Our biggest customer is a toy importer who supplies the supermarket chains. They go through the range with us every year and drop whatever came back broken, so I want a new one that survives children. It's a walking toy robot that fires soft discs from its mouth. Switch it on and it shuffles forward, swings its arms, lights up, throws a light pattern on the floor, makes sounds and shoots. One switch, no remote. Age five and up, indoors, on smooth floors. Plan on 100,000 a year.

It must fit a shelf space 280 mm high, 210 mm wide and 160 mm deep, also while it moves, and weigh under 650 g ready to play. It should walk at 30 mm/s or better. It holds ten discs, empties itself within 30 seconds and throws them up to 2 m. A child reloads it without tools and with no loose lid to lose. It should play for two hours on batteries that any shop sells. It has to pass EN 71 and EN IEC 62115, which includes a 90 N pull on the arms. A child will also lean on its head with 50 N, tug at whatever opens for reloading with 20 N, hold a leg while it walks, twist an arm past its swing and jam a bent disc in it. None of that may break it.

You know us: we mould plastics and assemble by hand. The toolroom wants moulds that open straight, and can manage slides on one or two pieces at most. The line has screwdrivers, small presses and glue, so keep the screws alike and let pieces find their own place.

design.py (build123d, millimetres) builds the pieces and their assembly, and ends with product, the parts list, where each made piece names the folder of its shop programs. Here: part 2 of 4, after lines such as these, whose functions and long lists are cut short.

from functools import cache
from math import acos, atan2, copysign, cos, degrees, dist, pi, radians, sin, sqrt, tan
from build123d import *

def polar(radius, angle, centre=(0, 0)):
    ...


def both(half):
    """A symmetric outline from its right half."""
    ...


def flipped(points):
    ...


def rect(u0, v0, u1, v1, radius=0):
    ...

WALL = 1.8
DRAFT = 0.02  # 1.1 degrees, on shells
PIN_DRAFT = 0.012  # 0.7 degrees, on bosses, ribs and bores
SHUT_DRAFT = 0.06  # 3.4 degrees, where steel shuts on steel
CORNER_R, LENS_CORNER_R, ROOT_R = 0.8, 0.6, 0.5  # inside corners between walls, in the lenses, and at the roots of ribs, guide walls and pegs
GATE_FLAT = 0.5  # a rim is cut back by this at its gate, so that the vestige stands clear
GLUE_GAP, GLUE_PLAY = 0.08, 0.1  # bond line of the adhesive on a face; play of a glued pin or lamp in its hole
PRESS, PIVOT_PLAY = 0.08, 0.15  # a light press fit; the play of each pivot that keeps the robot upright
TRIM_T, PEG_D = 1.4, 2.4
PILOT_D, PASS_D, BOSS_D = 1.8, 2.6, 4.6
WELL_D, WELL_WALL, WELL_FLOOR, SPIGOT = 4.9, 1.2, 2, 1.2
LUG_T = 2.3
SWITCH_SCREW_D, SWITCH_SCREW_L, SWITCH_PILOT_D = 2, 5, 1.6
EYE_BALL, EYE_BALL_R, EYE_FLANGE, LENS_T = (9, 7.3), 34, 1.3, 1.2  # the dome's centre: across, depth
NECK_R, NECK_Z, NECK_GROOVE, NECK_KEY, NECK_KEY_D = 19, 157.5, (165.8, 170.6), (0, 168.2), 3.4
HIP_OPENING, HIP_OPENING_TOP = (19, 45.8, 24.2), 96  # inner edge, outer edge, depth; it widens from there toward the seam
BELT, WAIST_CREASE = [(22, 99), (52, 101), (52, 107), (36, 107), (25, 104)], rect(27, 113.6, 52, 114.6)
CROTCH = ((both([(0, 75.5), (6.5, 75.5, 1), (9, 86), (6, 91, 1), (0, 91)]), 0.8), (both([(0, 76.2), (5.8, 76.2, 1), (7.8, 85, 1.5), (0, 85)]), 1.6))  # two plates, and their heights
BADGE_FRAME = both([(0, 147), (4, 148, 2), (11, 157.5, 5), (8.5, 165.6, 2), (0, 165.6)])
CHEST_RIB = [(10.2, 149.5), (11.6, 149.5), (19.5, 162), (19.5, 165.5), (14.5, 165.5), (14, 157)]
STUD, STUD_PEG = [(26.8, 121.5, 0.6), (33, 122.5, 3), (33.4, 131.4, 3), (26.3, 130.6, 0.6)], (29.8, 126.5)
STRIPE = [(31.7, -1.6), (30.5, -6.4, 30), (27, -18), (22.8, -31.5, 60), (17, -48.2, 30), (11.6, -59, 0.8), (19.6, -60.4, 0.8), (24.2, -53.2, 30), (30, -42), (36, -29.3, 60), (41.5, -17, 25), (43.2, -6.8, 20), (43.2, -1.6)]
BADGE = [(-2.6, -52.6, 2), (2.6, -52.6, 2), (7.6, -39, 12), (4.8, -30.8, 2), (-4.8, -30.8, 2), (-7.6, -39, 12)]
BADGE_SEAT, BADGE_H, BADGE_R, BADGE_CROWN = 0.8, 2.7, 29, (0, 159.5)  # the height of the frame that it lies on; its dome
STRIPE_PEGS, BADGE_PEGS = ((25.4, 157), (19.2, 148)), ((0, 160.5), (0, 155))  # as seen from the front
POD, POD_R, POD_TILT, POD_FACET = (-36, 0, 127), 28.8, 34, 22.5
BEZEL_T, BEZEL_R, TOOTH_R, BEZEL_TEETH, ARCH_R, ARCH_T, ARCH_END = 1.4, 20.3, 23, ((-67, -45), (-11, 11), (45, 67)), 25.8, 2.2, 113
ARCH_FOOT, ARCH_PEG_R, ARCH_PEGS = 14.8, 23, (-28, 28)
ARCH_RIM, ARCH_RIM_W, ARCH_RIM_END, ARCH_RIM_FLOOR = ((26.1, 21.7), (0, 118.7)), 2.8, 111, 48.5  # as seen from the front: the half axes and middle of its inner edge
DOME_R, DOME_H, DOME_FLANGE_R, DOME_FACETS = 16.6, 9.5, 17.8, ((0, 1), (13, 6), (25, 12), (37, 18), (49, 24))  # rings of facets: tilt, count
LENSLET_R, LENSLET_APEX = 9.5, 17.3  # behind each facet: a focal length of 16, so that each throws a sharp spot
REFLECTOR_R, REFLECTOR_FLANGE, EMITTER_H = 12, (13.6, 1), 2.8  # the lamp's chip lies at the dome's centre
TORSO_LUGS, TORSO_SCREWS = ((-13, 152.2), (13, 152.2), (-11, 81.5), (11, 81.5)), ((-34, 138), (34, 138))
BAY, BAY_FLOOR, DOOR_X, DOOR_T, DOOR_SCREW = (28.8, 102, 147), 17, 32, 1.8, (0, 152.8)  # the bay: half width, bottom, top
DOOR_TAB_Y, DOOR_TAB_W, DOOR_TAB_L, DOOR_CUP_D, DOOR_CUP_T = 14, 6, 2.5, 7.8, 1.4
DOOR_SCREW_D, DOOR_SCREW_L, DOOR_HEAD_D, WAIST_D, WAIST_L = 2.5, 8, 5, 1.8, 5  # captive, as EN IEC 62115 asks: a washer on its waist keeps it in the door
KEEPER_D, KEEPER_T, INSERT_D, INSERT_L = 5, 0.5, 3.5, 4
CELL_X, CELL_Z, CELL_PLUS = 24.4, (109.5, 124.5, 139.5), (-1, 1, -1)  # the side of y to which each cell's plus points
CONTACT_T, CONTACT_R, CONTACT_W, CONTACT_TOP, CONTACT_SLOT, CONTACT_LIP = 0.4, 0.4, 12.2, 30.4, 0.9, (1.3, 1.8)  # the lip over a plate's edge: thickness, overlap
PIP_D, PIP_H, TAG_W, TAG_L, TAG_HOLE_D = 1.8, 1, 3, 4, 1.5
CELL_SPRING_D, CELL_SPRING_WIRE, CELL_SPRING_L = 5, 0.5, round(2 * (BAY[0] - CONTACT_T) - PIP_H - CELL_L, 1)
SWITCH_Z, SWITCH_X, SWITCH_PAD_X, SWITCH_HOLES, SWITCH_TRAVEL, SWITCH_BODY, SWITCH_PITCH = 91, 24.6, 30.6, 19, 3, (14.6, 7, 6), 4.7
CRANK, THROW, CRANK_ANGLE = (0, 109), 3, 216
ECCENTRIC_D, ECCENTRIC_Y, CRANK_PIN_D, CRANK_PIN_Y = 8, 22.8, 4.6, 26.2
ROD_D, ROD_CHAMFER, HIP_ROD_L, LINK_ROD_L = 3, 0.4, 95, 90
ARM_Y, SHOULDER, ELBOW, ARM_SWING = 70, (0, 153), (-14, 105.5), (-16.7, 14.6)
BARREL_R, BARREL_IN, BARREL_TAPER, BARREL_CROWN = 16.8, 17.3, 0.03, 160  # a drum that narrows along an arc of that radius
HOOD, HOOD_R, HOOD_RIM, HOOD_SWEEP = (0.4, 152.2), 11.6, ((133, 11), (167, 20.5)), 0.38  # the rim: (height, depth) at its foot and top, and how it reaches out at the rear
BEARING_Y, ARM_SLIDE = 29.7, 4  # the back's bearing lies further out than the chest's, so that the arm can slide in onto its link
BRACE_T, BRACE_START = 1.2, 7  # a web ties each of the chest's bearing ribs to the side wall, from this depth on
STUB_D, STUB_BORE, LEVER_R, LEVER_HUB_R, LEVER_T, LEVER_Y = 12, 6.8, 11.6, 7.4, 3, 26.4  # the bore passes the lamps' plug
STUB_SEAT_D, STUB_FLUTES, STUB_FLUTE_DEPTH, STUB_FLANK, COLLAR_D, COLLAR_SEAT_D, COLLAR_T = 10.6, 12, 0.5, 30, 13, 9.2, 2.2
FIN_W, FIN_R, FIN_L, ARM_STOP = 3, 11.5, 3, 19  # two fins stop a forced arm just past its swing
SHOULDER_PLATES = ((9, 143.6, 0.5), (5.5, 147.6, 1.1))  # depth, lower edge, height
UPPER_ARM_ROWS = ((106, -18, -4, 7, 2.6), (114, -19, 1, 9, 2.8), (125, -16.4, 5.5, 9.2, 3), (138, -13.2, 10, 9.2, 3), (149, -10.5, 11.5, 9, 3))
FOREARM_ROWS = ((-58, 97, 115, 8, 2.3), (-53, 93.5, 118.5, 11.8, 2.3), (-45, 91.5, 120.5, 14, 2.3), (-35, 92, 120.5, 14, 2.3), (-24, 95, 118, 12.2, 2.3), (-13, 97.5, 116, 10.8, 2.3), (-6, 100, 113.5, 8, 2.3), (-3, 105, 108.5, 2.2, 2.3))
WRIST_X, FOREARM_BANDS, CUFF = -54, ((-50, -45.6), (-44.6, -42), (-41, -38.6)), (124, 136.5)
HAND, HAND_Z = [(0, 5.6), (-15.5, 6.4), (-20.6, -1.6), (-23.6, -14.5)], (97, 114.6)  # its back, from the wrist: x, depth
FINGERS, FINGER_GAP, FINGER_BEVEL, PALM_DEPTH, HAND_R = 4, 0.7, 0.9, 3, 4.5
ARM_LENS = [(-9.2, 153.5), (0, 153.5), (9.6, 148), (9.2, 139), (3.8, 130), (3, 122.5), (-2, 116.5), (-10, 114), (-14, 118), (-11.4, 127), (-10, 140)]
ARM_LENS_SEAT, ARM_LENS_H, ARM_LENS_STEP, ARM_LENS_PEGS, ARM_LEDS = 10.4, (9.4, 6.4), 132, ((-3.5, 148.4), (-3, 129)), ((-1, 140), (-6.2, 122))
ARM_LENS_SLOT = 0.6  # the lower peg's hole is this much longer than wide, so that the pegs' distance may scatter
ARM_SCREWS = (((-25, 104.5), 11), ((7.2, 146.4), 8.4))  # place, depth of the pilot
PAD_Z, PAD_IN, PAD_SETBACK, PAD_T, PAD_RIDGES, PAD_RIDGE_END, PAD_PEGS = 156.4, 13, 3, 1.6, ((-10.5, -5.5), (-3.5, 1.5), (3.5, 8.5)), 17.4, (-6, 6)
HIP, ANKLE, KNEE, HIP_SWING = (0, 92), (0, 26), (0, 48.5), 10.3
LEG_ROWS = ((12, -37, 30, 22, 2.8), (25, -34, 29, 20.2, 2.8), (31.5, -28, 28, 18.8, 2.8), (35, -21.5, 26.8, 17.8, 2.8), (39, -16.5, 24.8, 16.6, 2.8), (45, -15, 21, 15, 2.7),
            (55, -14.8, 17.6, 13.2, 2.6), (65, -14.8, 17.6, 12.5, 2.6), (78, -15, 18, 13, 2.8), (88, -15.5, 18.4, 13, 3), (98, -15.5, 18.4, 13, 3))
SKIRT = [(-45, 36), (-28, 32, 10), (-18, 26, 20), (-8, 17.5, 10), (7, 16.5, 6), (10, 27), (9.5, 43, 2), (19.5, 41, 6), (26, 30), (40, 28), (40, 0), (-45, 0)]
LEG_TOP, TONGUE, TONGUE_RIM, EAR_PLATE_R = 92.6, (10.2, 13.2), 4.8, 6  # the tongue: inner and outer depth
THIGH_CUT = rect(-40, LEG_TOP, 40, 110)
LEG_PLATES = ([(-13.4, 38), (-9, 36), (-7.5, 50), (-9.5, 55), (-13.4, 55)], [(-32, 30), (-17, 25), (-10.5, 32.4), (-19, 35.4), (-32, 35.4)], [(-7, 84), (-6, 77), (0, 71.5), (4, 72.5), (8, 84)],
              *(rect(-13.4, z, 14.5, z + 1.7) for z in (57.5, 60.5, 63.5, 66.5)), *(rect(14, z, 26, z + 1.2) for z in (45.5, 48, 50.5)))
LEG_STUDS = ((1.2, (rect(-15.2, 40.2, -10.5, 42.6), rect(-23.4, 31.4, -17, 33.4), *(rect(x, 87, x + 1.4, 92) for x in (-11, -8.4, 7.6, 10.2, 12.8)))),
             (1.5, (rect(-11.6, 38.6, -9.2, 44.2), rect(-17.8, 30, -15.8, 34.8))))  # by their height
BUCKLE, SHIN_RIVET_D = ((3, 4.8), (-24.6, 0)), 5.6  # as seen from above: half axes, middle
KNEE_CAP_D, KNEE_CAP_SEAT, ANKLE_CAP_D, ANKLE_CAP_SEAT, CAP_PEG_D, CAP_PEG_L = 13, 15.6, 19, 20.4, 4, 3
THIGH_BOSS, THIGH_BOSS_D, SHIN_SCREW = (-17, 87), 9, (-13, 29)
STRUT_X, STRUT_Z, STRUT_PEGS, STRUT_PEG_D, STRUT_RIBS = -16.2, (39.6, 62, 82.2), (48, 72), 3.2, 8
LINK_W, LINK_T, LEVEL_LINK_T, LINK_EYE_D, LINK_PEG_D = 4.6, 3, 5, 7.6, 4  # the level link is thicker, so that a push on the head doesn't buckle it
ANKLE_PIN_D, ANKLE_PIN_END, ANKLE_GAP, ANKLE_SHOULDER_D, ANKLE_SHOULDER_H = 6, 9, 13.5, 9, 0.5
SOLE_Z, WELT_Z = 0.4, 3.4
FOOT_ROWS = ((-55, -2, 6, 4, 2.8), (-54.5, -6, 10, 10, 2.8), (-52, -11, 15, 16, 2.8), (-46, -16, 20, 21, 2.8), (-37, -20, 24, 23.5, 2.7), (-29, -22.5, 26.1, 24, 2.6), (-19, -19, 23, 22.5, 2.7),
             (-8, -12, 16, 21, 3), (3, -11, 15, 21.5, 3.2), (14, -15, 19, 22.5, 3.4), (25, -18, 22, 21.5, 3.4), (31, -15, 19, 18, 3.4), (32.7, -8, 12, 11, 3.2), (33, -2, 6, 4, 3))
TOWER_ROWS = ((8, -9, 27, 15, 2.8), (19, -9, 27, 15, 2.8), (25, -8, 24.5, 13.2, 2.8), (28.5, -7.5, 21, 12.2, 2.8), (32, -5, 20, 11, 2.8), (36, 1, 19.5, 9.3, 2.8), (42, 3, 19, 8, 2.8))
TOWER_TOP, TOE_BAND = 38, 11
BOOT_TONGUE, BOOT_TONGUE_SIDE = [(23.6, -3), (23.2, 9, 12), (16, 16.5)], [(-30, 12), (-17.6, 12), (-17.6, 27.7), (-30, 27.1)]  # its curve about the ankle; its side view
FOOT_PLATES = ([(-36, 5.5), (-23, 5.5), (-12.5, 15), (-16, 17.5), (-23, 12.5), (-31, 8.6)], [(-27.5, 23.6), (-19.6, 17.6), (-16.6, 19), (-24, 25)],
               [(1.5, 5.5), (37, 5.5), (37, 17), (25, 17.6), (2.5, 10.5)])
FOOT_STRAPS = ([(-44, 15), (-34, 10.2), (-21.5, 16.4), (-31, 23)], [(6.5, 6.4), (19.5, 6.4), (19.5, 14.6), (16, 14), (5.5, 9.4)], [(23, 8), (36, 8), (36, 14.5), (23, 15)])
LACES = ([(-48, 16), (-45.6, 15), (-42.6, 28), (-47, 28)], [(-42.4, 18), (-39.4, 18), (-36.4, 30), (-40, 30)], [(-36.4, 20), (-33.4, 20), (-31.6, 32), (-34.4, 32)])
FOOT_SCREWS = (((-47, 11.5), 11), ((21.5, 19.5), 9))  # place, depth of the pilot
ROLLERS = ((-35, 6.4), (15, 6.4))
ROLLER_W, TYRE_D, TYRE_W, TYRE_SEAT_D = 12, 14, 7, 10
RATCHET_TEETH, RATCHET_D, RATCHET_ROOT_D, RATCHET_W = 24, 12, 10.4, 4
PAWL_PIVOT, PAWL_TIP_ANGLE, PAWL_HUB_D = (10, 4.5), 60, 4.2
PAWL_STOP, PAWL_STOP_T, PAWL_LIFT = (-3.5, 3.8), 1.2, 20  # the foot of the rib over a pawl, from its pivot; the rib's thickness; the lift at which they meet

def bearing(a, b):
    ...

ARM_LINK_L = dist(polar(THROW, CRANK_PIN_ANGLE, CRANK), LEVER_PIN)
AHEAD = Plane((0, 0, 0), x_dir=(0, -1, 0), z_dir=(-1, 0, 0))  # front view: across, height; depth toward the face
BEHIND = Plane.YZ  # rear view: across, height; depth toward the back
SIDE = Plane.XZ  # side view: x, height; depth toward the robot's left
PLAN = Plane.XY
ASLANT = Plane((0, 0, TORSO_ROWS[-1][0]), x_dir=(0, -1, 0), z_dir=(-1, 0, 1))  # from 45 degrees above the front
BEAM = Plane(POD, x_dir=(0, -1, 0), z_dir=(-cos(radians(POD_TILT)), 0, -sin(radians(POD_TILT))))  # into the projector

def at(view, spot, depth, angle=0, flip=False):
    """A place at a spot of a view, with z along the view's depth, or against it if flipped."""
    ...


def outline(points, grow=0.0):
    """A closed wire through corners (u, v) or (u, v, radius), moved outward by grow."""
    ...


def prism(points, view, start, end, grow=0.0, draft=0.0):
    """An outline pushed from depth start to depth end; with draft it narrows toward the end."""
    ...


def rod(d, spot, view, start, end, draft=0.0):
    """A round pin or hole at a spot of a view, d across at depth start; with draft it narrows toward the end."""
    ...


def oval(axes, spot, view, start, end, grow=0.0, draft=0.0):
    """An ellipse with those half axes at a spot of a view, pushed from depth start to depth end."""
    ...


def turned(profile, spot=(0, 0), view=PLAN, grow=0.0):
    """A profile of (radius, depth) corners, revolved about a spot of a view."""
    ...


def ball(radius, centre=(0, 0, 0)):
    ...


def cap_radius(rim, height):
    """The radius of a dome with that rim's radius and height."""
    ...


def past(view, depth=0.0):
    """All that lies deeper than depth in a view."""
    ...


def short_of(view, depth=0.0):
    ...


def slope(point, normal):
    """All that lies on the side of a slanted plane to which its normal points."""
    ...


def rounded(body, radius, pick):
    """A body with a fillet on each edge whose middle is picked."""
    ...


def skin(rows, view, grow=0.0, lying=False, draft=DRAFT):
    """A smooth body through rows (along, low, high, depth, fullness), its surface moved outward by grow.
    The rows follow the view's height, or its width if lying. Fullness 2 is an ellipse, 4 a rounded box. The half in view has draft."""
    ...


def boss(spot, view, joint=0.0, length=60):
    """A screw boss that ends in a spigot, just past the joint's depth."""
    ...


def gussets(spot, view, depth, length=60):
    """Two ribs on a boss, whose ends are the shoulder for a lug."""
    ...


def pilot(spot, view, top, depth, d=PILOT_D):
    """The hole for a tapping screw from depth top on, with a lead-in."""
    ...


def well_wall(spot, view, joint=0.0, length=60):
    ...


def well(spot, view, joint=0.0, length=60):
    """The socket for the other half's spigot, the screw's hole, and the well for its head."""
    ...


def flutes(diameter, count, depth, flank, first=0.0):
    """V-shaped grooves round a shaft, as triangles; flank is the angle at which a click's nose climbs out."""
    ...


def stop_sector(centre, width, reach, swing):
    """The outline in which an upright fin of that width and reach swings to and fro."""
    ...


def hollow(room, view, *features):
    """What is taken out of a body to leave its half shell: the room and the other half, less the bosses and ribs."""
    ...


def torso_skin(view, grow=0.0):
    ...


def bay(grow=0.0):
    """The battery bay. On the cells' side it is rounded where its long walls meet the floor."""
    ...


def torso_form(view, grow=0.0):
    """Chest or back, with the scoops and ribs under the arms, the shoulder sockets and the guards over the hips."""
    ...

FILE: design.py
def torso_notches(view, grow=0.0):
    """The openings for the neck, the legs, and the arms with their stops."""
    inner, outer, depth = HIP_OPENING
    x, flare = view.z_dir.X, SHUT_DRAFT * (depth + 4)
    hip = [(-4 * x, inner - flare), (-4 * x, outer + flare), (depth * x, outer, 7.5), (depth * x, inner, 1)]
    stop = stop_sector((0, 0), FIN_W, FIN_R, 2 * ARM_STOP)
    return [rod(2 * (NECK_R + 0.25 + grow), (0, 0), PLAN, NECK_GROOVE[0] - 1, 175),
            *(prism([(u, SHOULDER[1] + v * up) for u, v in stop], SIDE, 48 * s, 55 * s, grow) for s in (1, -1) for up in (1, -1)),
            *(part for s in (1, -1) for part in (rod(STUB_D + 0.4 + 2 * grow, SHOULDER, SIDE, 47 * s, 56 * s), prism([(p[0], p[1] * s, *p[2:]) for p in hip], PLAN, 60, HIP_OPENING_TOP + grow, grow)))]


def arm_braces():
    """The webs behind the chest's bearing ribs, on which the levers bear when an arm is pulled."""
    low, high = SHOULDER[1] - BRACE_T / 2, SHOULDER[1] + BRACE_T / 2
    return [prism(rect(s * (BEARING_Y + 0.7), low, s * 55, high), AHEAD, BRACE_START, 55, draft=-PIN_DRAFT) for s in (1, -1)]


def torso_half(view, outside, features):
    """A shell of the torso: a belt and a crease outside; a land for the neck and inner bearings for the arms inside."""
    with BuildPart() as half:
        add(torso_form(view))
        add([torso_skin(view, 0.8) & prism(belt, view, -4, 46 if view == AHEAD else BAY_FLOOR - 3, 0.3, PIN_DRAFT) for belt in (BELT, flipped(BELT))])
        add([prism(crease, view, -4, 50, draft=-PIN_DRAFT) - torso_skin(view, -0.4) for crease in (WAIST_CREASE, flipped(WAIST_CREASE))], mode=Mode.SUBTRACT)
        for body in outside:
            add(body)
        y = BEARING_Y + ARM_SLIDE * (view == BEHIND)
        ribs = [prism(rect(s * y, SHOULDER[1] - 9.5, s * (y + 1.4), 175), view, 0.1, 55, draft=-PIN_DRAFT) - rod(STUB_D - 0.1, SHOULDER, SIDE, -40, 40) for s in (1, -1)]
        braces = arm_braces() if view == AHEAD else []
        rib_root = lambda p: y - 1 < abs(p.Y) < y + 2.4 and p.Z > SHOULDER[1] + STUB_D / 2 and view.to_local_coords(p).Z > STUB_D / 2
        brace_root = lambda p: abs(p.Y) > y + 1 and abs(p.Z - SHOULDER[1]) < BRACE_T and AHEAD.to_local_coords(p).Z > BRACE_START + 0.1
        room = rounded(torso_form(view, -WALL).cut(*ribs, *braces), ROOT_R, lambda p: rib_root(p) or (braces and brace_root(p)))
        add(hollow(room, view, prism(rect(-23, NECK_GROOVE[0] + 0.5, 23, 175), view, 0.1, 24, draft=-PIN_DRAFT), *features), mode=Mode.SUBTRACT)
        add(torso_notches(view), mode=Mode.SUBTRACT)
    return half.part


def reflector_hole():
    return Solid.extrude(Face(BEAM.offset(POD_FACET) * Wire.make_circle(REFLECTOR_R + 0.4)).moved(Pos(-3, 0, 0)), (9, 0, 0))


def on_chest(spot, grow):
    """Where a spot of the front view lies on the chest."""
    return torso_skin(AHEAD, grow).find_intersection_points(Axis(AHEAD.from_local_coords((*spot, 90)), (1, 0, 0)))[0][0]


def aslant_peg(spot, grow):
    """A peg under a piece of trim that lies at grow over the chest."""
    u, v, depth = ASLANT.to_local_coords(on_chest(spot, grow))
    return rod(PEG_D, (u, v), ASLANT, depth + 0.7, depth - 2)


def peg_slot(spot):
    u, v = spot
    return prism(rect(u - PEG_D / 2 - 0.1, v - 2.6, u + PEG_D / 2 + 0.1, v + 1.9, 0.6), AHEAD, -on_chest(spot, 0).X - 7, 70)


def arch_pegs():
    """Where each peg of the arch meets the pod, about the projector's axis."""
    return [(*polar(ARCH_PEG_R, 90 - angle), sqrt(POD_R ** 2 - ARCH_PEG_R ** 2)) for angle in ARCH_PEGS]


def chest_slots():
    arch = [AHEAD.to_local_coords(BEAM.from_local_coords(peg)) for peg in arch_pegs()]
    return [*(peg_slot(spot) for spot in (*STRIPE_PEGS, *flipped(STRIPE_PEGS), *BADGE_PEGS)),
            *(prism(rect(u - PEG_D / 2 - 0.1, v - 1.8, u + PEG_D / 2 + 0.1, v + 2.5, 0.6), AHEAD, depth - 5, 70) for u, v, depth in arch)]


def chest_rims():
    """The raised rims round the arch and the studs."""
    studs = (STUD, flipped(STUD))
    pockets = [prism(stud, AHEAD, 40, 60, 0.1, -PIN_DRAFT) for stud in studs]
    ring = (oval(*ARCH_RIM, AHEAD, 34, 70, ARCH_RIM_W + 0.3, PIN_DRAFT) - oval(*ARCH_RIM, AHEAD, ARCH_RIM_FLOOR, 71, 0.2, -PIN_DRAFT) - slope((0, 0, ARCH_RIM_END - 0.8), (-DRAFT, 0, -1))).cut(*pockets)
    return [torso_skin(AHEAD, 1.5) & ring, ball(POD_R + 1, POD) & ring & past(PLAN, POD[2]), *((torso_skin(AHEAD, 0.8) & prism(stud, AHEAD, 38, 60, 1.5, PIN_DRAFT)) - pocket - oval(*ARCH_RIM, AHEAD, 33, 71, 1) for stud, pocket in zip(studs, pockets))]


def make_chest():
    plates = [torso_skin(AHEAD, BADGE_SEAT) & prism(plate, AHEAD, 25, 65) for plate in (BADGE_FRAME, CHEST_RIB, flipped(CHEST_RIB))]
    with BuildPart() as chest:
        add(torso_half(AHEAD, [plates, *chest_rims(), *(torso_skin(AHEAD, height) & prism(plate, AHEAD, 5, 50, 0.3, DRAFT) for plate, height in CROTCH)],
                       [*(boss(spot, AHEAD) for spot in (*TORSO_LUGS, *TORSO_SCREWS)), *(gussets(spot, AHEAD, LUG_T) for spot in TORSO_LUGS)]))
        add([reflector_hole(), *chest_slots(), *(rod(PEG_D + 0.2, spot, AHEAD, 42, 60) for spot in (STUD_PEG, *flipped([STUD_PEG]))),
             *(pilot(spot, AHEAD, -SPIGOT, 16) for spot in (*TORSO_LUGS, *TORSO_SCREWS))], mode=Mode.SUBTRACT)
    return chest.part


def door_outline():
    (half, bottom, top), ear = BAY, DOOR_CUP_D / 2 + 0.6
    return both([(0, bottom + 0.3), (half + 1.1, bottom + 0.3, 1), (half + 1.1, top + 1.3, 1), (ear, top + 1.3), (ear, DOOR_SCREW[1] + ear, 4), (0, DOOR_SCREW[1] + ear)])


def door_cup(grow=0.0):
    """The cup behind the door that its screw's head sinks into."""
    return rod(DOOR_CUP_D + 2 * grow, DOOR_SCREW, BEHIND, DOOR_X + 1, DOOR_X - DOOR_CUP_T)


def tab_pockets(grow=0.0):
    return [prism(rect(y - DOOR_TAB_W / 2 - 0.3, BAY[1] - DOOR_TAB_L - 0.6, y + DOOR_TAB_W / 2 + 0.3, BAY[1] + 0.6), BEHIND, DOOR_X + 0.1 + grow, 10, grow, -SHUT_DRAFT) for y in (-DOOR_TAB_Y, DOOR_TAB_Y)]


def contact_plates():
    """The side of y, and the heights of the cells, of each contact plate: two single ones and two bridges."""
    return [(CELL_PLUS[0], CELL_Z[:1]), (-CELL_PLUS[2], CELL_Z[2:]), (CELL_PLUS[1], CELL_Z[:2]), (CELL_PLUS[2], CELL_Z[1:])]


def contact_rails(side):
    """The ribs on an end wall of the bay, behind whose lips the contact plates slide in."""
    (half, bottom, top), (lip, overlap) = BAY, CONTACT_LIP
    pocket = lambda cells, inner, outer, reach: prism(rect(side * inner, cells[0] - reach, side * outer, cells[-1] + reach), BEHIND, BAY_FLOOR, 40, draft=-PIN_DRAFT)
    plates = [cells for y, cells in contact_plates() if y == side]
    rails = prism(rect(side * (half - CONTACT_SLOT - lip), bottom - 1.2, side * (half + 1.2), top + 1.2), BEHIND, BAY_FLOOR - 0.5, CONTACT_TOP, draft=PIN_DRAFT)
    return rails.cut(*(pocket(cells, half - CONTACT_SLOT, half, CONTACT_W / 2 + 0.2) for cells in plates)).cut(*(pocket(cells, half - 4, half - 0.5, CONTACT_W / 2 - overlap) for cells in plates))


def insert_hole(grow=0.0):
    """The hole for the door screw's insert, under a pocket for its washer."""
    mouth, insert = DOOR_X - DOOR_CUP_T, DOOR_X - WAIST_L
    pocket, foot = mouth - KEEPER_T - 0.1, insert - INSERT_L - 0.6
    return turned([(0, foot - grow), (INSERT_D / 2 + grow, foot - grow), (INSERT_D / 2 + grow, insert), (INSERT_D / 2 + 0.15 + grow, pocket - grow), (KEEPER_D / 2 + 0.15 + grow, pocket - grow),
                   (KEEPER_D / 2 + 0.15 + grow, mouth + 1), (0, mouth + 1)], DOOR_SCREW, BEHIND)


def switch_screws():
    return [(s * SWITCH_HOLES / 2, SWITCH_Z) for s in (1, -1)]


def make_back():
    """The back, with the battery bay, the rails for its contacts, and the key that clocks the head.."""
    half, bottom, top = BAY
    plinth = prism(door_outline(), BEHIND, 16, DOOR_X + DOOR_T, 2.9, DRAFT) + prism(rect(-half + 4, bottom - 5.4, half - 4, bottom, 2), BEHIND, 16, DOOR_X + DOOR_T, 0.3, DRAFT) - bay(-0.5)
    posts = [prism(rect(-INSERT_D, top - 3, INSERT_D, DOOR_SCREW[1] + INSERT_D, 3.2), BEHIND, DOOR_X - WAIST_L - INSERT_L - 1.8, 40, draft=-PIN_DRAFT),
             rod(DOOR_CUP_D + 3, DOOR_SCREW, BEHIND, DOOR_X - 2 * DOOR_CUP_T, 40, -PIN_DRAFT), *(rod(BOSS_D, spot, BEHIND, SWITCH_X, 40, -PIN_DRAFT) for spot in switch_screws())]
    with BuildPart() as back:
        add(torso_half(BEHIND, [plinth], [*posts, *(well_wall(spot, BEHIND) for spot in (*TORSO_LUGS, *TORSO_SCREWS))]))
        add([prism(door_outline(), BEHIND, DOOR_X, 40, 0.2), door_cup(0.25), insert_hole()], mode=Mode.SUBTRACT)
        add([contact_rails(1), contact_rails(-1), rod(NECK_KEY_D, NECK_KEY, BEHIND, NECK_R + 1, NECK_R - WALL)])
        add([*(well(spot, BEHIND) for spot in (*TORSO_LUGS, *TORSO_SCREWS)), *tab_pockets(), *(pilot(spot, BEHIND, SWITCH_X, 5.1, SWITCH_PILOT_D) for spot in switch_screws()),
             prism(rect(-1.8 - SWITCH_TRAVEL / 2, SWITCH_Z - 1.8, 1.8 + SWITCH_TRAVEL / 2, SWITCH_Z + 1.8, 0.3), BEHIND, SWITCH_X, 40),
             *(prism(rect(s * (half - 1.1), z - TAG_W / 2 - 0.3, s * half, z + TAG_W / 2 + 0.3), BEHIND, BAY_FLOOR - 3, BAY_FLOOR + 1) for s in (1, -1) for z in CELL_Z)], mode=Mode.SUBTRACT)
    return back.part


def make_battery_door():
    """Its ear ends in a flat for the gate.."""
    half, bottom, top = BAY
    with BuildPart() as door:
        add(prism(door_outline(), BEHIND, DOOR_X, DOOR_X + DOOR_T))
        add(past(PLAN, door.part.bounding_box().max.Z - GATE_FLAT), mode=Mode.SUBTRACT)
        add([prism(rect(y - DOOR_TAB_W / 2, bottom - DOOR_TAB_L + 0.3, y + DOOR_TAB_W / 2, bottom + 2.4, 0.6), BEHIND, DOOR_X - 1.4, DOOR_X) for y in (-DOOR_TAB_Y, DOOR_TAB_Y)])
        add([prism(rect(-half + 5, (a + b) / 2 - 0.6, half - 5, (a + b) / 2 + 0.6), BEHIND, DOOR_X, DOOR_X - 2.5) for a, b in zip(CELL_Z, CELL_Z[1:])])
        add(door_cup())
        add([rod(DOOR_SCREW_D + 0.2, DOOR_SCREW, BEHIND, DOOR_X - 3, 40), rod(DOOR_HEAD_D + 0.4, DOOR_SCREW, BEHIND, DOOR_X, 40)], mode=Mode.SUBTRACT)
    return door.part


CONTACT_FOOT, TAG_FOLD = BAY_FLOOR - CELL_X, BAY_FLOOR - WALL - 0.05 - CELL_X  # from the cells' axes
TAG_END = round(TAG_FOLD + 2 * CONTACT_R - TAG_L - pi / 2 * (CONTACT_R + CONTACT_T / 2), 2)  # before it is folded
TAG_HOLE = TAG_END + TAG_W / 2


def contact_outline(cells, end):
    """A plate with a tag at each cell, out to an end."""
    low, high, top = cells[0] - CONTACT_W / 2, cells[-1] + CONTACT_W / 2, CONTACT_TOP - CELL_X
    tags = [corner for y in cells for corner in ((CONTACT_FOOT, y - TAG_W / 2), (end, y - TAG_W / 2), (end, y + TAG_W / 2), (CONTACT_FOOT, y + TAG_W / 2))]
    return [(CONTACT_FOOT, low, 0.8), *tags, (CONTACT_FOOT, high, 0.8), (top, high, 0.8), (top, low, 0.8)]


def contact(cells, folded=True):
    """A battery contact. The pip at each cell meets its plus or centres a spring."""
    t, radius = CONTACT_T, CONTACT_R
    pip = lambda y, z: Solid.make_cone(PIP_D / 2 + PIP_H, PIP_D / 2, PIP_H, Plane((0, y, z)))
    fold = [(TAG_FOLD + 1, 0), (TAG_FOLD + 1, t), (TAG_FOLD, t, radius), (TAG_FOLD, t + TAG_L), (TAG_FOLD - t, t + TAG_L), (TAG_FOLD - t, 0, radius + t)]
    with BuildPart() as plate:
        add(prism(contact_outline(cells, TAG_FOLD + 1 if folded else TAG_END), PLAN, 0, t))
        add([pip(y, t) for y in cells])
        add([pip(y, 0) for y in cells], mode=Mode.SUBTRACT)
        if folded:
            add([prism(fold, SIDE, y - TAG_W / 2, y + TAG_W / 2) for y in cells])
        add([rod(TAG_HOLE_D, (y, t + TAG_L - TAG_W / 2), BEHIND, TAG_FOLD - 1, TAG_FOLD + 1) if folded else rod(TAG_HOLE_D, (TAG_HOLE, y), PLAN, -1, 1) for y in cells], mode=Mode.SUBTRACT)
    return plate.part


BRIDGE_CELLS = (CELL_Z[0] - CELL_Z[1]) / 2, (CELL_Z[1] - CELL_Z[0]) / 2


def make_cell_contact():
    return contact((0,))


def make_cell_bridge():
    return contact(BRIDGE_CELLS)


def make_cell_spring():
    return spring(CELL_SPRING_D, CELL_SPRING_WIRE, CELL_SPRING_L)


def chest_trim(points, view, pegs):
    """A piece of trim that follows the chest."""
    with BuildPart() as trim:
        add(torso_skin(AHEAD, TRIM_T) & prism(points, view, *((-14, 40) if view == ASLANT else (30, 70))))
        add(torso_skin(AHEAD, GLUE_GAP), mode=Mode.SUBTRACT)
        add(pegs)
    return trim.part


@cache
def make_left_chest_stripe():
    with BuildPart() as stripe:
        add(ASLANT.to_local_coords(chest_trim(STRIPE, ASLANT, [aslant_peg(spot, 0) for spot in STRIPE_PEGS])))
    return stripe.part


def make_right_chest_stripe():
    return mirror(make_left_chest_stripe(), Plane.YZ)


def make_badge():
    crown, normal = torso_skin(AHEAD, BADGE_SEAT + BADGE_H).find_intersection_points(Axis(AHEAD.from_local_coords((*BADGE_CROWN, 90)), (1, 0, 0)))[0]
    with BuildPart() as badge:
        add(ASLANT.to_local_coords(ball(BADGE_R, crown - normal * BADGE_R) & prism(BADGE, ASLANT, -14, 40)))
        add(ASLANT.to_local_coords(torso_skin(AHEAD, BADGE_SEAT + GLUE_GAP)), mode=Mode.SUBTRACT)
        add([ASLANT.to_local_coords(aslant_peg(spot, BADGE_SEAT)) for spot in BADGE_PEGS])
    return badge.part


@cache
def make_left_stud():
    depth = -on_chest(STUD_PEG, 0).X
    return chest_trim(STUD, AHEAD, rod(PEG_D, STUD_PEG, AHEAD, depth + 3, depth - 2.4) & torso_skin(AHEAD, TRIM_T / 2))


def make_right_stud():
    return mirror(make_left_stud(), Plane.XZ)


def ring_sector(inner, outer, start, end):
    """Part of a ring about the projector's axis; the angles count from its top."""
    at = lambda radius, angle: polar(radius, 90 - angle)
    rim = [Edge.make_three_point_arc(at(r, start), at(r, (start + end) / 2), at(r, end)) for r in (inner, outer)]
    return Solid.extrude(Face(Wire([*rim, *(Edge.make_line(at(inner, a), at(outer, a)) for a in (start, end))])), (0, 0, 40))


def make_bezel():
    """The toothed ring that holds the projector's lens."""
    lip = POD_FACET + LENS_T + 0.05
    with BuildPart() as bezel:
        add([ring_sector(DOME_R, TOOTH_R, *tooth) for tooth in BEZEL_TEETH])
        add(ball(POD_R + BEZEL_T), mode=Mode.INTERSECT)
        add(turned([(0, 15), (BEZEL_R, 15), (BEZEL_R, lip - 0.6), (DOME_FLANGE_R + 0.4, lip + 1.3), (0, lip + 1.3)]))
        add([ball(POD_R + GLUE_GAP), rod(2 * DOME_FLANGE_R + 0.2, (0, 0), PLAN, 10, lip), rod(2 * DOME_R + 0.3, (0, 0), PLAN, 5, 40)], mode=Mode.SUBTRACT)
    return bezel.part


def make_arch():
    """The black brow over the projector. Two pegs locate it, and its notches clock the bezel's teeth."""
    with BuildPart() as arch:
        add(ring_sector(BEZEL_R + 0.15, ARCH_R, -ARCH_END, ARCH_END))
        add(ball(POD_R + ARCH_T), mode=Mode.INTERSECT)
        add([ball(POD_R + GLUE_GAP), short_of(PLAN, ARCH_FOOT), *(ring_sector(DOME_R, TOOTH_R + 0.15, a - 0.5, b + 0.5) for a, b in BEZEL_TEETH)], mode=Mode.SUBTRACT)
        add([rod(PEG_D, (u, v), PLAN, depth + 3, depth - 2.4) & ball(POD_R + ARCH_T / 2) for u, v, depth in arch_pegs()])
    return arch.part


DOME_BALL_R = cap_radius(DOME_R, DOME_H)
DOME_CENTRE = DOME_H - DOME_BALL_R
PROJECTOR_LED_Z = DOME_CENTRE - EMITTER_H


def facet_normals():
    return [Vector(*polar(sin(radians(tilt)), 360 * (k + ring / 2) / count), cos(radians(tilt))) for ring, (tilt, count) in enumerate(DOME_FACETS) for k in range(count)]


def make_projector_lens():
    """A dome of flat facets with a convex lenslet behind each. It is centred on the reflector's flange, and has a flat for its gate."""
    centre = Vector(0, 0, DOME_CENTRE)
    dome, room = rod(2 * DOME_R, (0, 0), PLAN, 0, DOME_H + 1), ball(DOME_BALL_R - 1.4, centre) & rod(2 * REFLECTOR_FLANGE[0] + 0.2, (0, 0), PLAN, 0, DOME_H, DRAFT)
    for normal in facet_normals():
        dome = dome.split(Plane(centre + normal * DOME_BALL_R, z_dir=normal), Keep.BOTTOM)
        room -= Plane(centre + normal * (LENSLET_APEX + LENSLET_R), z_dir=normal).location * Rot(0, 90, 0) * Solid.make_sphere(LENSLET_R).rotate(Axis.Z, 180)
    with BuildPart() as lens:
        Cylinder(DOME_FLANGE_R, LENS_T, align=(Align.CENTER, Align.CENTER, Align.MIN))
        add(dome)
        add([room, past(BEHIND, DOME_FLANGE_R - GATE_FLAT)], mode=Mode.SUBTRACT)
    return lens.part


def make_reflector():
    """The cone that holds the projector's lamp behind the lens."""
    (flange, top), r, bore, foot = REFLECTOR_FLANGE, REFLECTOR_R, 2.5 + GLUE_PLAY / 2, PROJECTOR_LED_Z + 1
    with BuildPart() as cone:
        with BuildSketch(Plane.XZ):
            Polygon((flange, 0), (flange, top - 0.3), (flange - 0.3, top), (r - 0.8, top), (bore, foot + 1.6), (bore, foot), (3.9, foot), (3.9, foot + 1.2), (r, -0.4), (r, 0), align=None)
        revolve(axis=Axis.Z)
        add(past(BEHIND, flange - GATE_FLAT), mode=Mode.SUBTRACT)
    return cone.part


# ---------------------------------------------------------------- arms

def barrel_r(depth):
    return BARREL_R - BARREL_TAPER * depth - depth ** 2 / (2 * BARREL_CROWN)


def barrel(depth, grow=0.0):
    """The shoulder's drum, from behind the seam to a depth."""
    with BuildPart() as drum:
        with BuildSketch(Plane.XZ):
            with BuildLine():
                flank = ThreePointArc(*((barrel_r(d) + grow, d) for d in (-3, depth / 2, depth + grow)))
                Polyline(flank @ 1, (0, depth + grow), (0, -3), flank @ 0)
            make_face()
        revolve(axis=Axis.Z)
    return SIDE.location * Pos(*SHOULDER) * Rot(0, 0, -143) * drum.part


def beyond_hood(back=0.0):
    (z0, d0), (z1, d1) = HOOD_RIM
    return slope((0, back - d0, z0), (-HOOD_SWEEP, -1, (d0 - d1) / (z1 - z0)))


def forearm_skin(grow=0.0):
    return skin(FOREARM_ROWS, SIDE, grow, lying=True)


@cache
def arm_form(outer, grow=0.0):
    """Shoulder, upper arm and forearm. The outer half has a flat for the lens."""
    with BuildPart() as form:
        add([forearm_skin(grow), skin(UPPER_ARM_ROWS, SIDE, grow), barrel(ARM_LENS_SEAT if outer else BARREL_IN, grow)])
        if outer:
            add(prism(ARM_LENS, SIDE, -2, ARM_LENS_SEAT + grow, grow + 0.7, DRAFT))
        add(slope((WRIST_X - grow, 0, 0), (-1, -DRAFT, 0)), mode=Mode.SUBTRACT)
    return form.part


def pad_notches(grow=0.0):
    return [rod(PEG_D + 0.2 + 2 * grow, (x, 0), PLAN, SHOULDER[1] + 11, 175) for x in PAD_PEGS]


def arm_half(outer, features, outside):
    """A shell of an arm, with its cuff, bands, elbow cap and shoulder plates."""
    cuff = [(-30, CUFF[0]), (-12.6, CUFF[0]), (-10.8, CUFF[1]), (-30, CUFF[1])] if outer else rect(-30, CUFF[0], 20, CUFF[1])
    with BuildPart() as half:
        add(arm_form(outer))
        add([forearm_skin(0.6) & prism(rect(a, 85, b, 125), SIDE, -2, 20, draft=PIN_DRAFT) for a, b in FOREARM_BANDS])
        add([skin(UPPER_ARM_ROWS, SIDE, 1.4) & prism(cuff, SIDE, -2, 20, draft=PIN_DRAFT), turned([(0, 5), (6.4, 5), (6.1, 11.4), (5.6, 11.9), (4.4, 11.9), (3.8, 12.9, 2), (0, 13.4)], ELBOW, SIDE)])
        add(skin(UPPER_ARM_ROWS, SIDE, 1.9) & prism(cuff, SIDE, -2, 4.5, 0.1, PIN_DRAFT))
        for depth, foot, height in SHOULDER_PLATES:
            add(barrel(depth, height) & prism(rect(-20, foot, -8, PAD_Z - 0.4), SIDE, -2, 20, draft=PIN_DRAFT))
        add(outside)
        add(hollow(arm_form(outer, -WALL), SIDE, *features), mode=Mode.SUBTRACT)
        add(pad_notches(), mode=Mode.SUBTRACT)
    return half.part


def palm_rim(lift=0.0):
    """All that lies inside the slanted rim of the open palm."""
    x, depth = HAND[-1]
    return slope((WRIST_X, PALM_DEPTH - lift, 0), (-PALM_DEPTH - depth, -x, 0))


def hand_form(grow=0.0):
    """The fist, as a cup that opens toward the body."""
    x, depth = HAND[-1]
    back = [(WRIST_X + u, -d) for u, d in (*HAND, (x - 1, depth - 4), (0, depth - 4))]
    plan = [(WRIST_X + 0.6 - 2 * grow, back[0][1]), *back[1:-1], (WRIST_X + 0.6 - 2 * grow, back[-1][1])]
    (low, high), outside = HAND_Z, HAND[1][1] + 0.3
    across = [(-22, low - 0.4), (outside, low + 0.2, HAND_R), (outside, high - 0.2, HAND_R), (-22, high + 0.4)]
    return prism(plan, PLAN, low - 3, high + 3, grow) & prism(across, AHEAD, -WRIST_X - 10, 30 - WRIST_X, grow)


def finger(joints, low, high):
    """A finger from its outline as seen from above, bevelled along both edges."""
    tiers = ((low, 0.7), (low + FINGER_BEVEL, 0), (high - FINGER_BEVEL, 0), (high, 0.7))
    bar = Solid.make_loft([Pos(setback, setback, z) * outline(joints) for z, setback in tiers], ruled=True)
    return bar & prism(rect(WRIST_X - 30, low + FINGER_GAP / 2, WRIST_X, high - FINGER_GAP / 2), SIDE, -18, 10, 0.05, PIN_DRAFT)

def hand():
    """The hand: four jointed fingers and a thumb on the cup."""
    pitch = (HAND_Z[1] - HAND_Z[0]) / FINGERS
    knuckle, middle, tip = ((WRIST_X + u, -d) for u, d in HAND[1:])
    joints = [(knuckle[0] + 8, knuckle[1] + 5), (knuckle[0] + 5, knuckle[1] - 0.7, 3), (knuckle[0] - 0.5, knuckle[1] - 0.8, 1), (middle[0] - 0.5, middle[1] - 1), (middle[0] - 1.1, middle[1] - 0.6, 0.5),
              (middle[0] - 2.2, middle[1] + 5.6), (middle[0] - 2.8, middle[1] + 6, 0.5), (tip[0] - 1.4, tip[1] + 2), (tip[0] + 0.5, tip[1] + 2), (middle[0] + 1.5, middle[1] + 1)]
    with BuildPart() as fist:
        add(hand_form())
        add([finger(joints, HAND_Z[0] + k * pitch, HAND_Z[0] + (k + 1) * pitch) for k in range(FINGERS)])
        add(prism([(WRIST_X - 1, HAND_Z[1] - 0.8), (WRIST_X - 3, HAND_Z[1] + 2.2, 1), (WRIST_X - 10.3, HAND_Z[1] + 2.6), (WRIST_X - 11, HAND_Z[1] + 1.7), (WRIST_X - 11.7, HAND_Z[1] + 2.4),
                   (WRIST_X - 17.5, HAND_Z[1] + 1.2, 0.6), (WRIST_X - 17.5, HAND_Z[1] - 0.8)], SIDE, -14, 2, 0.2, DRAFT))
        add([hand_form(-WALL), palm_rim(), prism(rect(WRIST_X - 0.2, 80, 0, 130), SIDE, 0.05, -30, draft=-DRAFT)], mode=Mode.SUBTRACT)
    return fist.part


@cache
def make_left_outer_arm():
    hood = barrel(HOOD_RIM[1][1] + 4, -0.15) - rod(2 * HOOD_R, HOOD, SIDE, ARM_LENS_SEAT - 0.5, 30, -DRAFT) - beyond_hood() - short_of(SIDE, ARM_LENS_SEAT - 0.4)
    hood -= prism(ARM_LENS, SIDE, ARM_LENS_SEAT - 1, 30, 0.2, -DRAFT)
    upper, (u, v), half = *ARM_LENS_PEGS, (PEG_D + GLUE_PLAY) / 2
    slot = prism(rect(-half - ARM_LENS_SLOT / 2, -half, half + ARM_LENS_SLOT / 2, half, half - 0.1), PLAN, 7, 12)
    with BuildPart() as arm:
        add(arm_half(True, [boss(spot, SIDE) for spot, _ in ARM_SCREWS], hood))
        add(hand())
        add([*(pilot(spot, SIDE, -SPIGOT, depth) for spot, depth in ARM_SCREWS), *(rod(3 + GLUE_PLAY, spot, SIDE, 7, 12) for spot in ARM_LEDS),
             rod(2 * half, upper, SIDE, 7, 12), at(SIDE, (u, v), 0, bearing((u, v), upper)) * slot], mode=Mode.SUBTRACT)
    return arm.part


STUB_END = ARM_Y - LEVER_Y + 0.1 + COLLAR_T


def stub_bore(grow=0.0):
    return rod(STUB_BORE + 2 * grow, SHOULDER, SIDE, STUB_END + grow, BARREL_IN - 4, -DRAFT)


def stub_flutes(play=0.0):
    return flutes(STUB_SEAT_D + play, STUB_FLUTES, STUB_FLUTE_DEPTH, STUB_FLANK, 180 / STUB_FLUTES)


@cache
def make_right_inner_arm():
    """The inner half carries the hollow stub that the arm swings on, with two stop fins, a fluted seat for the lever and a plain one for the collar."""
    shoulder, axis = ARM_Y - LEVER_Y - LEVER_T - 0.05, at(SIDE, SHOULDER, 0)
    fins = axis * prism(rect(-FIN_W / 2, -FIN_R, FIN_W / 2, FIN_R), PLAN, BARREL_IN - 0.5, BARREL_IN + FIN_L, 0.02, PIN_DRAFT)
    seat = rod(STUB_SEAT_D + 0.04, (0, 0), PLAN, shoulder, STUB_END - COLLAR_T, PIN_DRAFT).cut(*(prism(flute, PLAN, shoulder, STUB_END, draft=-PIN_DRAFT) for flute in stub_flutes(0.04)))
    with BuildPart() as arm:
        add(arm_half(False, [well_wall(spot, SIDE) for spot, _ in ARM_SCREWS], [rod(STUB_D, SHOULDER, SIDE, BARREL_IN - 0.5, shoulder, PIN_DRAFT), fins]))
        add([axis * seat, turned([(0, shoulder), (COLLAR_SEAT_D / 2, shoulder), (COLLAR_SEAT_D / 2, STUB_END - 0.3), (COLLAR_SEAT_D / 2 - 0.3, STUB_END), (0, STUB_END)], SHOULDER, SIDE)])
        add([stub_bore(), *(well(spot, SIDE) for spot, _ in ARM_SCREWS)], mode=Mode.SUBTRACT)
    return arm.part


def make_right_outer_arm():
    return mirror(make_left_outer_arm(), Plane.XZ)


def make_left_inner_arm():
    return mirror(make_right_inner_arm(), Plane.XZ)


@cache
def make_left_shoulder_pad():
    """A saddle over the shoulder, with three ridges that run out short of its edges."""
    over = lambda d, rise=0.0: (barrel_r(abs(d)) + PAD_T + rise, d)
    ridges = [corner for a, b in PAD_RIDGES for corner in (over(a), (*over(a + 1.5, 0.9), 2), (*over(b - 1.5, 0.9), 2), over(b))]
    seat, land = barrel(30, GLUE_GAP) - short_of(SIDE), barrel(30, PAD_T + 0.1) - short_of(SIDE)
    ends = [slope((s * PAD_RIDGE_END, 0, PAD_Z), (s, 0, 0.2)) - land - mirror(land, Plane.XZ) for s in (1, -1)]
    with BuildPart() as pad:
        add(turned([(0, -PAD_IN), over(-PAD_IN, -0.5), over(0.8 - PAD_IN), *ridges, (*over(17, 0.1), 60), over(26, -0.4), (0, 26)], SHOULDER, SIDE))
        add(ends, mode=Mode.SUBTRACT)
        add([seat, mirror(seat, Plane.XZ, mode=Mode.PRIVATE), short_of(PLAN, PAD_Z), beyond_hood(PAD_SETBACK)], mode=Mode.SUBTRACT)
        add([rod(PEG_D, (x, 0), PLAN, SHOULDER[1] + sqrt(BARREL_R ** 2 - x ** 2) + 0.9, SHOULDER[1] + sqrt(BARREL_R ** 2 - x ** 2) - 2) for x in PAD_PEGS])
    return pad.part


def make_right_shoulder_pad():
    return mirror(make_left_shoulder_pad(), Plane.XZ)


def arm_lens_form(grow=0.0):
    """A cut gem in two steps."""
    high, low = (ARM_LENS_SEAT + h + grow for h in ARM_LENS_H)
    tiers = [(ARM_LENS_SEAT + grow, 0), (ARM_LENS_SEAT + 4 + grow / 4, -0.3), (high, -2.2 - grow / 4)]
    gem = Solid.make_loft([SIDE.offset(depth) * outline(ARM_LENS, inset + grow) for depth, inset in tiers], ruled=True)
    return gem - prism([(-low, 100), (-low, ARM_LENS_STEP - grow), (-high - 1, ARM_LENS_STEP + 4 - grow), (-high - 1, 100)], BEHIND, -30, 30)


def arm_lens_peg(spot, roof):
    """A peg with a lead-in, and a fillet where it meets the lens's roof."""
    tip, radius = ARM_LENS_SEAT - WALL, PEG_D / 2
    root = radius + PIN_DRAFT * (roof - tip)
    return turned([(0, tip), (radius - 0.4, tip), (radius, tip + 0.4), (root, roof, ROOT_R), (root + ROOT_R, roof), (root + ROOT_R, roof + 0.3), (0, roof + 0.3)], spot, SIDE)


@cache
def make_left_arm_lens():
    prisms = [((-5.4 + 3.4 * i, 138.4 + 3.4 * j), 0) for i in range(4) for j in range(4) if (i, j) not in ((3, 3), (3, 0))] + [((-7.6 + 3.4 * i, 119.8 + 3.4 * j), 1) for i in range(3) for j in range(4) if (i, j) != (2, 0)]
    with BuildPart() as lens:
        add(arm_lens_form())
        add([prism(rect(u - 1.6, v - 1.6, u + 1.6, v + 1.6), SIDE, (top := ARM_LENS_SEAT + ARM_LENS_H[step]), top + 0.8, draft=1.6) for (u, v), step in prisms])
        add(rounded(arm_lens_form(-LENS_T), LENS_CORNER_R, lambda p: -p.Y > ARM_LENS_SEAT), mode=Mode.SUBTRACT)
        add([arm_lens_peg(spot, ARM_LENS_SEAT + h - LENS_T) for spot, h in zip(ARM_LENS_PEGS, ARM_LENS_H)])
    return lens.part


def make_right_arm_lens():
    return mirror(make_left_arm_lens(), Plane.XZ)


def make_arm_lever():
    """A split ring whose two noses lie in the stub's flutes. A forced arm clicks over them at about 0.14 N m, which is 12 N in the link.."""
    pin, top = (-LEVER_R, 0), LINK_T + 1
    with BuildPart() as lever:
        with BuildSketch():
            Circle(LEVER_HUB_R)
            with Locations((-LEVER_R / 2, 0)):
                SlotCenterToCenter(LEVER_R, 7.2)
            Circle(STUB_SEAT_D / 2 + 0.1, mode=Mode.SUBTRACT)
            Polygon((0, 0), polar(10, -20), polar(10, 20), align=None, mode=Mode.SUBTRACT)
            for nose in (stub_flutes(0.1)[1], stub_flutes(0.1)[-2]):
                Polygon(*nose, align=None)
        extrude(amount=-LEVER_T)
        add(turned([(0, 0), (CRANK_PIN_D / 2, 0), (CRANK_PIN_D / 2 - 0.04, top - 0.7), (CRANK_PIN_D / 2 - 0.6, top), (0, top)], pin))
        add(rod(2, pin, PLAN, -LEVER_T, top - 1.2, PIN_DRAFT), mode=Mode.SUBTRACT)
    return lever.part


def make_arm_collar():
    """Cemented on the stub's end, it keeps the lever on, and with it the arm in the torso.."""
    with BuildPart() as collar:
        Cylinder(COLLAR_D / 2, COLLAR_T, align=(Align.CENTER, Align.CENTER, Align.MIN))
        Hole((COLLAR_SEAT_D + GLUE_PLAY) / 2)
    return collar.part


def link(length, bores, thickness=LINK_T):
    """A flat bar with an eye at each end.."""
    with BuildPart() as bar:
        with BuildSketch():
            Rectangle(length, LINK_W, align=(Align.MIN, Align.CENTER))
            with Locations((0, 0), (length, 0)):
                Circle(LINK_EYE_D / 2)
            for x, bore in zip((0, length), bores):
                with Locations((x, 0)):
                    Circle(bore / 2, mode=Mode.SUBTRACT)
        extrude(amount=thickness / 2, both=True)
        chamfer([edge for edge in bar.edges().filter_by(GeomType.CIRCLE) if edge.is_closed], 0.3)
    return bar.part


def make_arm_link():
    return link(ARM_LINK_L, (CRANK_PIN_D + 0.2, CRANK_PIN_D + 0.2))


def make_level_link():
    return link(dist(HIP, ANKLE), (LINK_PEG_D + 0.1, ROD_D + PIVOT_PLAY), LEVEL_LINK_T)


# ---------------------------------------------------------------- legs

def leg_skin(grow=0.0):
    return skin(LEG_ROWS, SIDE, grow)


def leg_ends():
    """What is cut away below the skirt and above the hip."""
    return [prism(cut, SIDE, -1, 30, draft=-PIN_DRAFT) for cut in (SKIRT, THIGH_CUT)]


def strut_notches(grow=0.0):
    return [rod(STRUT_PEG_D + 0.3 + 2 * grow, (0, z), AHEAD, 11, 19) for z in STRUT_PEGS]


def hip_plate(driven):
    """The plate that the hip rod passes; on the inner half it goes on as a slotted tongue."""
    half = ECCENTRIC_D / 2 + 0.15 + TONGUE_RIM if driven else EAR_PLATE_R
    return rect(HIP[0] - half, HIP[1] - half - 1, HIP[0] + half, CRANK[1] + THROW + half + 0.5 if driven else HIP[1] + half - 1, half - 0.2)


@cache
def greave():
    """The outside of a leg's half, with its plates, ribs and the seats of its caps."""
    with BuildPart() as outside:
        add(leg_skin())
        add([leg_skin(0.6) & prism(plate, SIDE, -1, 25, 0.1, PIN_DRAFT) for plate in LEG_PLATES])
        for height, studs in LEG_STUDS:
            add([leg_skin(height) & prism(stud, SIDE, -1, 25, 0.1, PIN_DRAFT) for stud in studs])
        add(leg_skin(1.3) & oval(*BUCKLE, PLAN, 28, 40))
        add([rod(KNEE_CAP_D + 2, KNEE, SIDE, KNEE_CAP_SEAT, 9, -0.2), rod(ANKLE_CAP_D - 2.5, ANKLE, SIDE, ANKLE_CAP_SEAT, 16, -DRAFT), rod(THIGH_BOSS_D, THIGH_BOSS, SIDE, -2, 11, DRAFT)])
        add(leg_ends(), mode=Mode.SUBTRACT)
    return outside.part


def ankle_socket(grow=0.0):
    """The blind hole for the ankle cap's peg, which goes on into the ankle's pin."""
    radius, step, floor = (CAP_PEG_D + GLUE_PLAY) / 2 + grow, ANKLE_CAP_SEAT - 4 - grow, ANKLE_PIN_END + 1.2 - grow
    return turned([(0, 25), (radius, 25), (radius, step), (radius - 0.4, step - 0.4), (radius - 0.5, floor), (0, floor)], ANKLE, SIDE)


def leg_half(driven, outside, features, holes):
    """A shell of a leg, with its hip plate and the pin that the foot turns on."""
    pin, root = ANKLE_PIN_D / 2, ANKLE_GAP + 0.3
    with BuildPart() as half:
        add([greave(), *outside])
        add(hollow(leg_skin(-WALL), SIDE, *features, rod(ANKLE_PIN_D + 3.4, ANKLE, SIDE, root, 30, -DRAFT)), mode=Mode.SUBTRACT)
        add([prism(hip_plate(driven), SIDE, *TONGUE), turned([(0, root), (pin + 0.02, root), (pin - 0.02, ANKLE_PIN_END + 0.5), (pin - 0.5, ANKLE_PIN_END), (0, ANKLE_PIN_END)], ANKLE, SIDE)])
        add([*holes, *strut_notches(), rod(ROD_D + PIVOT_PLAY, HIP, SIDE, 8, 16), rod(CAP_PEG_D + GLUE_PLAY, KNEE, SIDE, 10, 20), ankle_socket()], mode=Mode.SUBTRACT)
    return half.part


def thigh_dimple(grow=0.0):
    return rod(WELL_D + 0.4 + 2 * grow, THIGH_BOSS, SIDE, 8.6 - grow, 20, -DRAFT)


@cache
def make_left_outer_leg():
    rivet = leg_skin(1) & rod(SHIN_RIVET_D, SHIN_SCREW, SIDE, 12, 25, DRAFT)
    return leg_half(False, [rivet], [boss(SHIN_SCREW, SIDE), boss(THIGH_BOSS, SIDE)], [pilot(SHIN_SCREW, SIDE, -SPIGOT, 15), pilot(THIGH_BOSS, SIDE, -SPIGOT, 7.6), thigh_dimple()])


@cache
def make_right_inner_leg():
    half = ECCENTRIC_D / 2 + 0.15
    slot = prism(rect(CRANK[0] - half, CRANK[1] - THROW - half - 0.5, CRANK[0] + half, CRANK[1] + THROW + half + 0.5, half - 0.1), SIDE, 8, 16)
    return leg_half(True, [], [well_wall(SHIN_SCREW, SIDE), well_wall(THIGH_BOSS, SIDE)], [well(SHIN_SCREW, SIDE), well(THIGH_BOSS, SIDE), slot])


def make_right_outer_leg():
    return mirror(make_left_outer_leg(), Plane.XZ)


def make_left_inner_leg():
    return mirror(make_right_inner_leg(), Plane.XZ)


def make_shin_strut():
    """A dummy damper: a ribbed rod in a sleeve. Two headed pegs are trapped in the leg's seam."""
    bottom, collar, top = STRUT_Z
    pitch, x = (top - collar - 3) / STRUT_RIBS, STRUT_X - 1.2
    ribs = [corner for k in range(STRUT_RIBS) for corner in ((2.5, collar + k * pitch + 0.3), (3.3, collar + (k + 0.5) * pitch), (2.5, collar + (k + 1) * pitch - 0.3))]
    with BuildPart() as strut:
        add(turned([(0, collar - 1), (2.5, collar - 1), *ribs, (3.2, top - 2.6), (3.2, top - 0.8), (2, top), (0, top)], (x, 0)))
        add(prism(both([(0, bottom - 0.1), (3.6, bottom, 1.5), (5, bottom + 9), (4.9, collar, 1.2), (0, collar + 0.1)]), AHEAD, 10, 30) & prism([(STRUT_X + 1, -5.6), (STRUT_X + 1, 5.6), (x - 2.6, 5.4, 2), (x - 3.4, 0, 12), (x - 2.6, -5.4, 2)], PLAN, bottom - 1, collar + 1))
        add(prism([(STRUT_X, 0), (STRUT_X - 0.2, 10), (0, 10), (0, -10), (STRUT_X - 0.2, -10)], PLAN, 0, 100), mode=Mode.SUBTRACT)
        add([turned([(0, -STRUT_X + 1), (STRUT_PEG_D / 2, -STRUT_X + 1), (STRUT_PEG_D / 2, 12.6), (2.6, 12.4), (2.6, 11.4), (0, 11.2)], (0, z), AHEAD) for z in STRUT_PEGS])
    return strut.part


def cap(diameter, steps):
    """A round cap with a slot in its raised middle, on a hollow pin."""
    with BuildPart() as part:
        top = 0
        for d, height in zip((diameter, diameter * 0.68), steps):
            with Locations((0, 0, top)):
                Cylinder(d / 2, height, align=(Align.CENTER, Align.CENTER, Align.MIN))
            chamfer(part.edges().group_by(Axis.Z)[-1], 0.5)
            top += height
        with BuildSketch(Plane.XY.offset(top)):
            SlotOverall(diameter * 0.5, 1.4)
        extrude(amount=-0.8, mode=Mode.SUBTRACT)
        add(rod(CAP_PEG_D, (0, 0), PLAN, 0, -CAP_PEG_L))
        chamfer(part.edges().group_by(Axis.Z)[0], 0.3)
        add(rod(CAP_PEG_D - 2.6, (0, 0), PLAN, -CAP_PEG_L, 0.4, PIN_DRAFT), mode=Mode.SUBTRACT)
    return part.part


def make_knee_cap():
    return cap(KNEE_CAP_D, (1.5, 0.7))


def make_ankle_cap():
    """Trim over the ankle, glued into a blind hole up to a shoulder."""
    with BuildPart() as trim:
        add(cap(ANKLE_CAP_D, (1.8, 1.2)))
        with BuildSketch():
            Circle(ANKLE_CAP_D)
            Circle(ANKLE_SHOULDER_D / 2, mode=Mode.SUBTRACT)
        extrude(amount=ANKLE_SHOULDER_H, mode=Mode.SUBTRACT)
    return trim.part


# ---------------------------------------------------------------- feet

def sole_floor(grow=0.0):
    return slope((0, 0, SOLE_Z - grow), (0, -PIN_DRAFT, -1))


def foot_skin(grow=0.0):
    return skin(FOOT_ROWS, SIDE, grow, lying=True)


@cache
def foot_form(grow=0.0):
    """The boot, with the tower and the tongue that reach up into the leg."""
    curve = [(r + grow, depth + grow * (depth > 0), *radius) for r, depth, *radius in BOOT_TONGUE]
    with BuildPart() as form:
        add([foot_skin(grow), skin(TOWER_ROWS, SIDE, grow)])
        add(turned([(0, curve[0][1]), *curve, (0, curve[-1][1])], ANKLE, SIDE) & prism(BOOT_TONGUE_SIDE, SIDE, -2, 20, grow, DRAFT))
        add(sole_floor(grow), mode=Mode.SUBTRACT)
    return form.part


def foot_notches(grow=0.0):
    """The windows in the sole for the rollers."""
    return [prism(rect(x - TYRE_D / 2, -2, x + TYRE_D / 2, SOLE_Z + WALL + 0.8), SIDE, -1, ROLLER_W / 2 + 0.5 + grow, grow, SHUT_DRAFT) for x, z in ROLLERS]


def tower_mouth(grow=0.0):
    return prism(rect(-20, TOWER_TOP, 40, 60), SIDE, 30, -1, grow + 30 * SHUT_DRAFT, SHUT_DRAFT)


def roller_pins():
    return [*ROLLERS, *((x + PAWL_PIVOT[0], z + PAWL_PIVOT[1]) for x, z in ROLLERS)]


def pawl_stops():
    """The ribs that keep the pawls from falling over when the robot is laid down. The toe's hangs from the roof, the heel's from its screw's boss."""
    feet = [(x + PAWL_STOP[0], z + PAWL_STOP[1]) for x, z in roller_pins()[2:]]
    return [prism(rect(x - PAWL_STOP_T / 2, z, x + PAWL_STOP_T / 2, top), SIDE, ROLLER_W / 2 - RATCHET_W, 30, draft=-PIN_DRAFT) for (x, z), top in zip(feet, (TOWER_TOP, FOOT_SCREWS[1][0][1]))]


@cache
def boot():
    """The outside of a foot's half, with its welt, toe band, laces and plates."""
    with BuildPart() as outside:
        add(foot_form())
        add(foot_skin(0.6) & prism([(-60, 3), (-40, 3), (-31, 20), (-31, 35), (-60, 35)], SIDE, -1, TOE_BAND))
        add([foot_skin(0.9) & prism(plate, SIDE, -1, 30, 0.2, PIN_DRAFT) for plate in FOOT_PLATES])
        add([foot_skin(1.7) & prism(strap, SIDE, -1, 30, 0.2, PIN_DRAFT) for strap in FOOT_STRAPS])
        add([foot_skin(1.3) & prism(lace, SIDE, -1, TOE_BAND - 2, draft=PIN_DRAFT) for lace in LACES])
        add(foot_skin(1.3) - slope((0, 0, WELT_Z), (0, -DRAFT, 1)) - sole_floor())
        add(rod(ANKLE_PIN_D + 5, ANKLE, SIDE, ANKLE_GAP, 5, -DRAFT))
        add(tower_mouth(), mode=Mode.SUBTRACT)
    return outside.part


@cache
def foot_room():
    """The inside of the boot, rounded where its wall meets the sole."""
    return rounded(foot_form(-WALL), CORNER_R, lambda p: abs(p.Z + PIN_DRAFT * p.Y - SOLE_Z - WALL) < 0.01)
